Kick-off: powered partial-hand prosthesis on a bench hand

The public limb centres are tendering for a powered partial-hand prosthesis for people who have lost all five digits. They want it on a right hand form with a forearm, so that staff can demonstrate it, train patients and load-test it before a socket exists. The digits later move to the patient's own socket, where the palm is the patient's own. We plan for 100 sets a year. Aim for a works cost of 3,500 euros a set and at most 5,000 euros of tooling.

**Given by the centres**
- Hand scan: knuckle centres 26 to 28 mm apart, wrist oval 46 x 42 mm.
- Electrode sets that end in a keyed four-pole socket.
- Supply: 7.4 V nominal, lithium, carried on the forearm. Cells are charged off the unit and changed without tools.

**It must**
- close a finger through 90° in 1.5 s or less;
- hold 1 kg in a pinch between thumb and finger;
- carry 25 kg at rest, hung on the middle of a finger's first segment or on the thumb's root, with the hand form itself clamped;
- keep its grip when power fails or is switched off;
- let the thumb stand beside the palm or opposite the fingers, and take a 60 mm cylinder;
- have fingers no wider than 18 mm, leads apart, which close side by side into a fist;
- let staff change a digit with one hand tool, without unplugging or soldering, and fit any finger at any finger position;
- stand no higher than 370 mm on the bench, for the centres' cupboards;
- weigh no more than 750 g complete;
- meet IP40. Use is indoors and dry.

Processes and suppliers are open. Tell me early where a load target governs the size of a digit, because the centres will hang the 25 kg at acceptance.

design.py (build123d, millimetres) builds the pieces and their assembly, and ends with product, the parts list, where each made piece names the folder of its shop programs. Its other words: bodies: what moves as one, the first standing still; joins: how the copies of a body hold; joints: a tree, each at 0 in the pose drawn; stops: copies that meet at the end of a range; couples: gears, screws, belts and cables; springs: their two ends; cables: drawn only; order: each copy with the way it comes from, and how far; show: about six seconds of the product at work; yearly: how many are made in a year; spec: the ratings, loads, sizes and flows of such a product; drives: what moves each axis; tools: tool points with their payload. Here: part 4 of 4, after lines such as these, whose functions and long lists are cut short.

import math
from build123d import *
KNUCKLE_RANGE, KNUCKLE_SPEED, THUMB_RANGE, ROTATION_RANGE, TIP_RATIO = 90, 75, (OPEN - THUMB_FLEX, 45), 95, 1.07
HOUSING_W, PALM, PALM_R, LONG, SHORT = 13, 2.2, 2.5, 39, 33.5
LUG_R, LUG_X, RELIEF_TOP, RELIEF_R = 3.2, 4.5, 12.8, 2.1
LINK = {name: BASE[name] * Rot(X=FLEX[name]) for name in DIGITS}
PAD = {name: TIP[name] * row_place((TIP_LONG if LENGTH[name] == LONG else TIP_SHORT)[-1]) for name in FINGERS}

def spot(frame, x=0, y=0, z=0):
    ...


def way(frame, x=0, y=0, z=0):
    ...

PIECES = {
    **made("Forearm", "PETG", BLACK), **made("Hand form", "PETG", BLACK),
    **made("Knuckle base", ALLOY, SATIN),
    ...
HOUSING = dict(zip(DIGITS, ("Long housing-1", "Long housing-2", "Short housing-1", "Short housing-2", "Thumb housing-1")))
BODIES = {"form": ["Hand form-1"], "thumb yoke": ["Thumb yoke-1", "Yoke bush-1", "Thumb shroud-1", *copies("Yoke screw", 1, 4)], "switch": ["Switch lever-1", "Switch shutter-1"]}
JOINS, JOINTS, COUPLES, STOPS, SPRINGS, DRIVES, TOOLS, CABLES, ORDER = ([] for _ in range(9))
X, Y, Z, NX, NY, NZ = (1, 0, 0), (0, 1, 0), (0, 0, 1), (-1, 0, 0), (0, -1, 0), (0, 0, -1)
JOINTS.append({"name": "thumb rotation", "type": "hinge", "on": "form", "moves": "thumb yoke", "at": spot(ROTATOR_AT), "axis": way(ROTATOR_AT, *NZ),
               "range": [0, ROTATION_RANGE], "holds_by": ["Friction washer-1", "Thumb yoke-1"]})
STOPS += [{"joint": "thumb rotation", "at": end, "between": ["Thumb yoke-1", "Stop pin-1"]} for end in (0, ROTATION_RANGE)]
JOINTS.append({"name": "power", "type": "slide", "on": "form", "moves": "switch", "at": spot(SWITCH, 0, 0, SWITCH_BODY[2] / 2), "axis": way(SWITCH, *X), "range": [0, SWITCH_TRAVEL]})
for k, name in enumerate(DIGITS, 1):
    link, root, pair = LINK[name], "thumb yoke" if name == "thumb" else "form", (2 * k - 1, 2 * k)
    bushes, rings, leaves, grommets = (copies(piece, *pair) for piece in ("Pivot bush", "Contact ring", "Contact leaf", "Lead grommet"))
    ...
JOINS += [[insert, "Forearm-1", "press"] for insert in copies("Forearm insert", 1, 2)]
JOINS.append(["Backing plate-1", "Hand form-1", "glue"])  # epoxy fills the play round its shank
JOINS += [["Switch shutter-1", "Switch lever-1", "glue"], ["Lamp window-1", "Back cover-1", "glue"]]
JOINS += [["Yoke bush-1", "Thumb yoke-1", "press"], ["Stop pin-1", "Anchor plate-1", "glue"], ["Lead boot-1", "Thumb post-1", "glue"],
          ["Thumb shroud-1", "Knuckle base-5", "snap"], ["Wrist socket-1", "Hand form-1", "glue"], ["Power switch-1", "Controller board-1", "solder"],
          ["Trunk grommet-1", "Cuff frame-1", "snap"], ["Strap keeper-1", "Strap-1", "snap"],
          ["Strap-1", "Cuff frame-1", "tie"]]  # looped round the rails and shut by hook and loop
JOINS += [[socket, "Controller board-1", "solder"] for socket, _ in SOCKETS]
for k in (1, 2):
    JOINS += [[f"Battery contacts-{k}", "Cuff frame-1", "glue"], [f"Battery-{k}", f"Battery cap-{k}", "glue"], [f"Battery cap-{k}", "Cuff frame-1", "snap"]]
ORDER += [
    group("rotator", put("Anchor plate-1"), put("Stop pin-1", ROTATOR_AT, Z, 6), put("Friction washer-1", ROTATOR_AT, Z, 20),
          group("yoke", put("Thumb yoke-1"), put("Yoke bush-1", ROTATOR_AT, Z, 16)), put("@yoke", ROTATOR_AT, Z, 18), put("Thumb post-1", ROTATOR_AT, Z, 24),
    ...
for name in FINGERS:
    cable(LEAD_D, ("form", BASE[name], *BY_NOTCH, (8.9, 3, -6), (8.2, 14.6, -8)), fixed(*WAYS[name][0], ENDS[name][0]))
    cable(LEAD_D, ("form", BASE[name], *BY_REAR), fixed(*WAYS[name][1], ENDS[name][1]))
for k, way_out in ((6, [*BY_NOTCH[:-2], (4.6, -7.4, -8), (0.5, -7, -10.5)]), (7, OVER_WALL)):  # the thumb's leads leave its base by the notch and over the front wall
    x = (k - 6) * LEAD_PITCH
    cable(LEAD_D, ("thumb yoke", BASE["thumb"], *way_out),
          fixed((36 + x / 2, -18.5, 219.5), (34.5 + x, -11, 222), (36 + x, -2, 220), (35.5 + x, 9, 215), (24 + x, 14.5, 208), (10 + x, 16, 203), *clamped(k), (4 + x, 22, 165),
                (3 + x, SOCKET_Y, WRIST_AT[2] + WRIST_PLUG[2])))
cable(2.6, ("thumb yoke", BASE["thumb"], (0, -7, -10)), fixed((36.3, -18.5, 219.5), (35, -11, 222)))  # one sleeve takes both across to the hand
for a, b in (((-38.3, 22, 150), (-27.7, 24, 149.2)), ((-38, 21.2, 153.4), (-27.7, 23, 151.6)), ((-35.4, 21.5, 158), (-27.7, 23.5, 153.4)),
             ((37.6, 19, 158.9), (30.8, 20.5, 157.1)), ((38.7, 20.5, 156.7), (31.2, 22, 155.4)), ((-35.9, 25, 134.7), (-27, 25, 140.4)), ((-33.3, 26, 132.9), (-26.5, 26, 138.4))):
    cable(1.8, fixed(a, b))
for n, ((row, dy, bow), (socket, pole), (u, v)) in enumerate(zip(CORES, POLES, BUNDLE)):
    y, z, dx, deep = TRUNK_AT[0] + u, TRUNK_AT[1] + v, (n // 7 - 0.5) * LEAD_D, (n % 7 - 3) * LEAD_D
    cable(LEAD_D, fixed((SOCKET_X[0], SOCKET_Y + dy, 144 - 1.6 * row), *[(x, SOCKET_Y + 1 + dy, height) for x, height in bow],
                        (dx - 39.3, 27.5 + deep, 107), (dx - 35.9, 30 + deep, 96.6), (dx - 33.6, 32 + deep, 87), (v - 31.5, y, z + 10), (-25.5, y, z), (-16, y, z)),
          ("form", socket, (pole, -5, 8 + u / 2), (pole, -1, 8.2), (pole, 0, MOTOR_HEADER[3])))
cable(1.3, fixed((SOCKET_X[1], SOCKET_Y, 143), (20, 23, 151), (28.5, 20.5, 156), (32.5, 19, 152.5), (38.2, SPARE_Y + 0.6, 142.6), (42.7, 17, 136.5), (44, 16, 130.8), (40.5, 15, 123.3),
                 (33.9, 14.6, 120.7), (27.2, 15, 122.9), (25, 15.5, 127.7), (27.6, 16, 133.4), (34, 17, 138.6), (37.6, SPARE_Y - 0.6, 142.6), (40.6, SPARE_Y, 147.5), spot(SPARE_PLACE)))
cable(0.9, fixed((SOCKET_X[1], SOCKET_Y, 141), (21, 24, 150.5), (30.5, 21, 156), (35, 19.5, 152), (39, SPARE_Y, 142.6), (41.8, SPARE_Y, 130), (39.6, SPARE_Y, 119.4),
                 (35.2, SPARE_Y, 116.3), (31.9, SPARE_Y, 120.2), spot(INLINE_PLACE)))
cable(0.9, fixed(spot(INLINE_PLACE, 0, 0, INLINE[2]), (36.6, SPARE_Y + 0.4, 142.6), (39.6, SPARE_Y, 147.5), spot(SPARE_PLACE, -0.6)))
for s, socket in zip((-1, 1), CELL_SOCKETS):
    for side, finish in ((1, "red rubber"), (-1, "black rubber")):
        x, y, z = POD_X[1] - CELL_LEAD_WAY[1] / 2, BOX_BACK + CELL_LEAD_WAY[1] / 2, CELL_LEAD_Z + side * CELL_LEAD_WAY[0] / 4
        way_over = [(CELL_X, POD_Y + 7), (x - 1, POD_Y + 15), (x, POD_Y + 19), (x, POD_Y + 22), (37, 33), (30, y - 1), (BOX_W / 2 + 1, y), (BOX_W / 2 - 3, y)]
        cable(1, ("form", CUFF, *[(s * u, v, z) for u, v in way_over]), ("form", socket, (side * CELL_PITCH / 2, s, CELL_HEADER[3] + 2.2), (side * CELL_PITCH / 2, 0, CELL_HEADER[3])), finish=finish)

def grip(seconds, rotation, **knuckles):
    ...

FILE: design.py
product = {
    "name": "Powered partial-hand prosthesis on a printed hand form",
    "yearly": 100,
    "pieces": PIECES, "bodies": BODIES, "joins": JOINS, "joints": JOINTS, "couples": COUPLES, "stops": STOPS, "springs": SPRINGS,
    "drives": DRIVES, "tools": TOOLS, "cables": CABLES, "order": ORDER,
    "show": [
        grip(1.2, 0, index=88, middle=88, ring=88, little=88, thumb=44),  # fist
        grip(1.2, 0),
        grip(0.6, 80, thumb=-22),  # the thumb is set opposite the fingers, wide enough for a can
        grip(0.9, 80, index=35, middle=65, ring=65, little=65, thumb=-6),  # pinch, pad to pad
        grip(0.9, 40, thumb=-5),
        grip(0.8, 40, index=45, middle=60, ring=60, little=60, thumb=40),  # key grip
        grip(0.8, 0),
    ],
    "spec": {"grams": 640, "volts": 7.4, "ip": 40,
             "work": [{"drive": "index worm", "by": "motor", "out": "index", "travel": KNUCKLE_RANGE, "newtons": 520, "rated": 70},
                      {"drive": "ring worm", "by": "motor", "out": "ring", "travel": KNUCKLE_RANGE, "newtons": 260, "rated": 35}],
             # A finger carries 25 kg at rest on the middle of its housing, which is 6.4 N m: 12 kg in its crook, 6 kg on a half-closed tip. The thumb carries 25 kg at its root.
             "loads": [{"on": HOUSING["middle"], "newtons": 245, "way": way(LINK["middle"], *Y), "at": spot(LINK["middle"], 0, PALM, (RELIEF_TOP + LONG) / 2)},
                       {"on": HOUSING["thumb"], "newtons": 245, "way": way(LINK["thumb"], *Y), "at": spot(LINK["thumb"], 0, PALM, RELIEF_TOP)},
                       {"on": "Tip pad-1", "newtons": 10.8, "way": way(PAD["index"], *Y), "at": spot(PAD["index"], 0, -6, 6)}]},
}
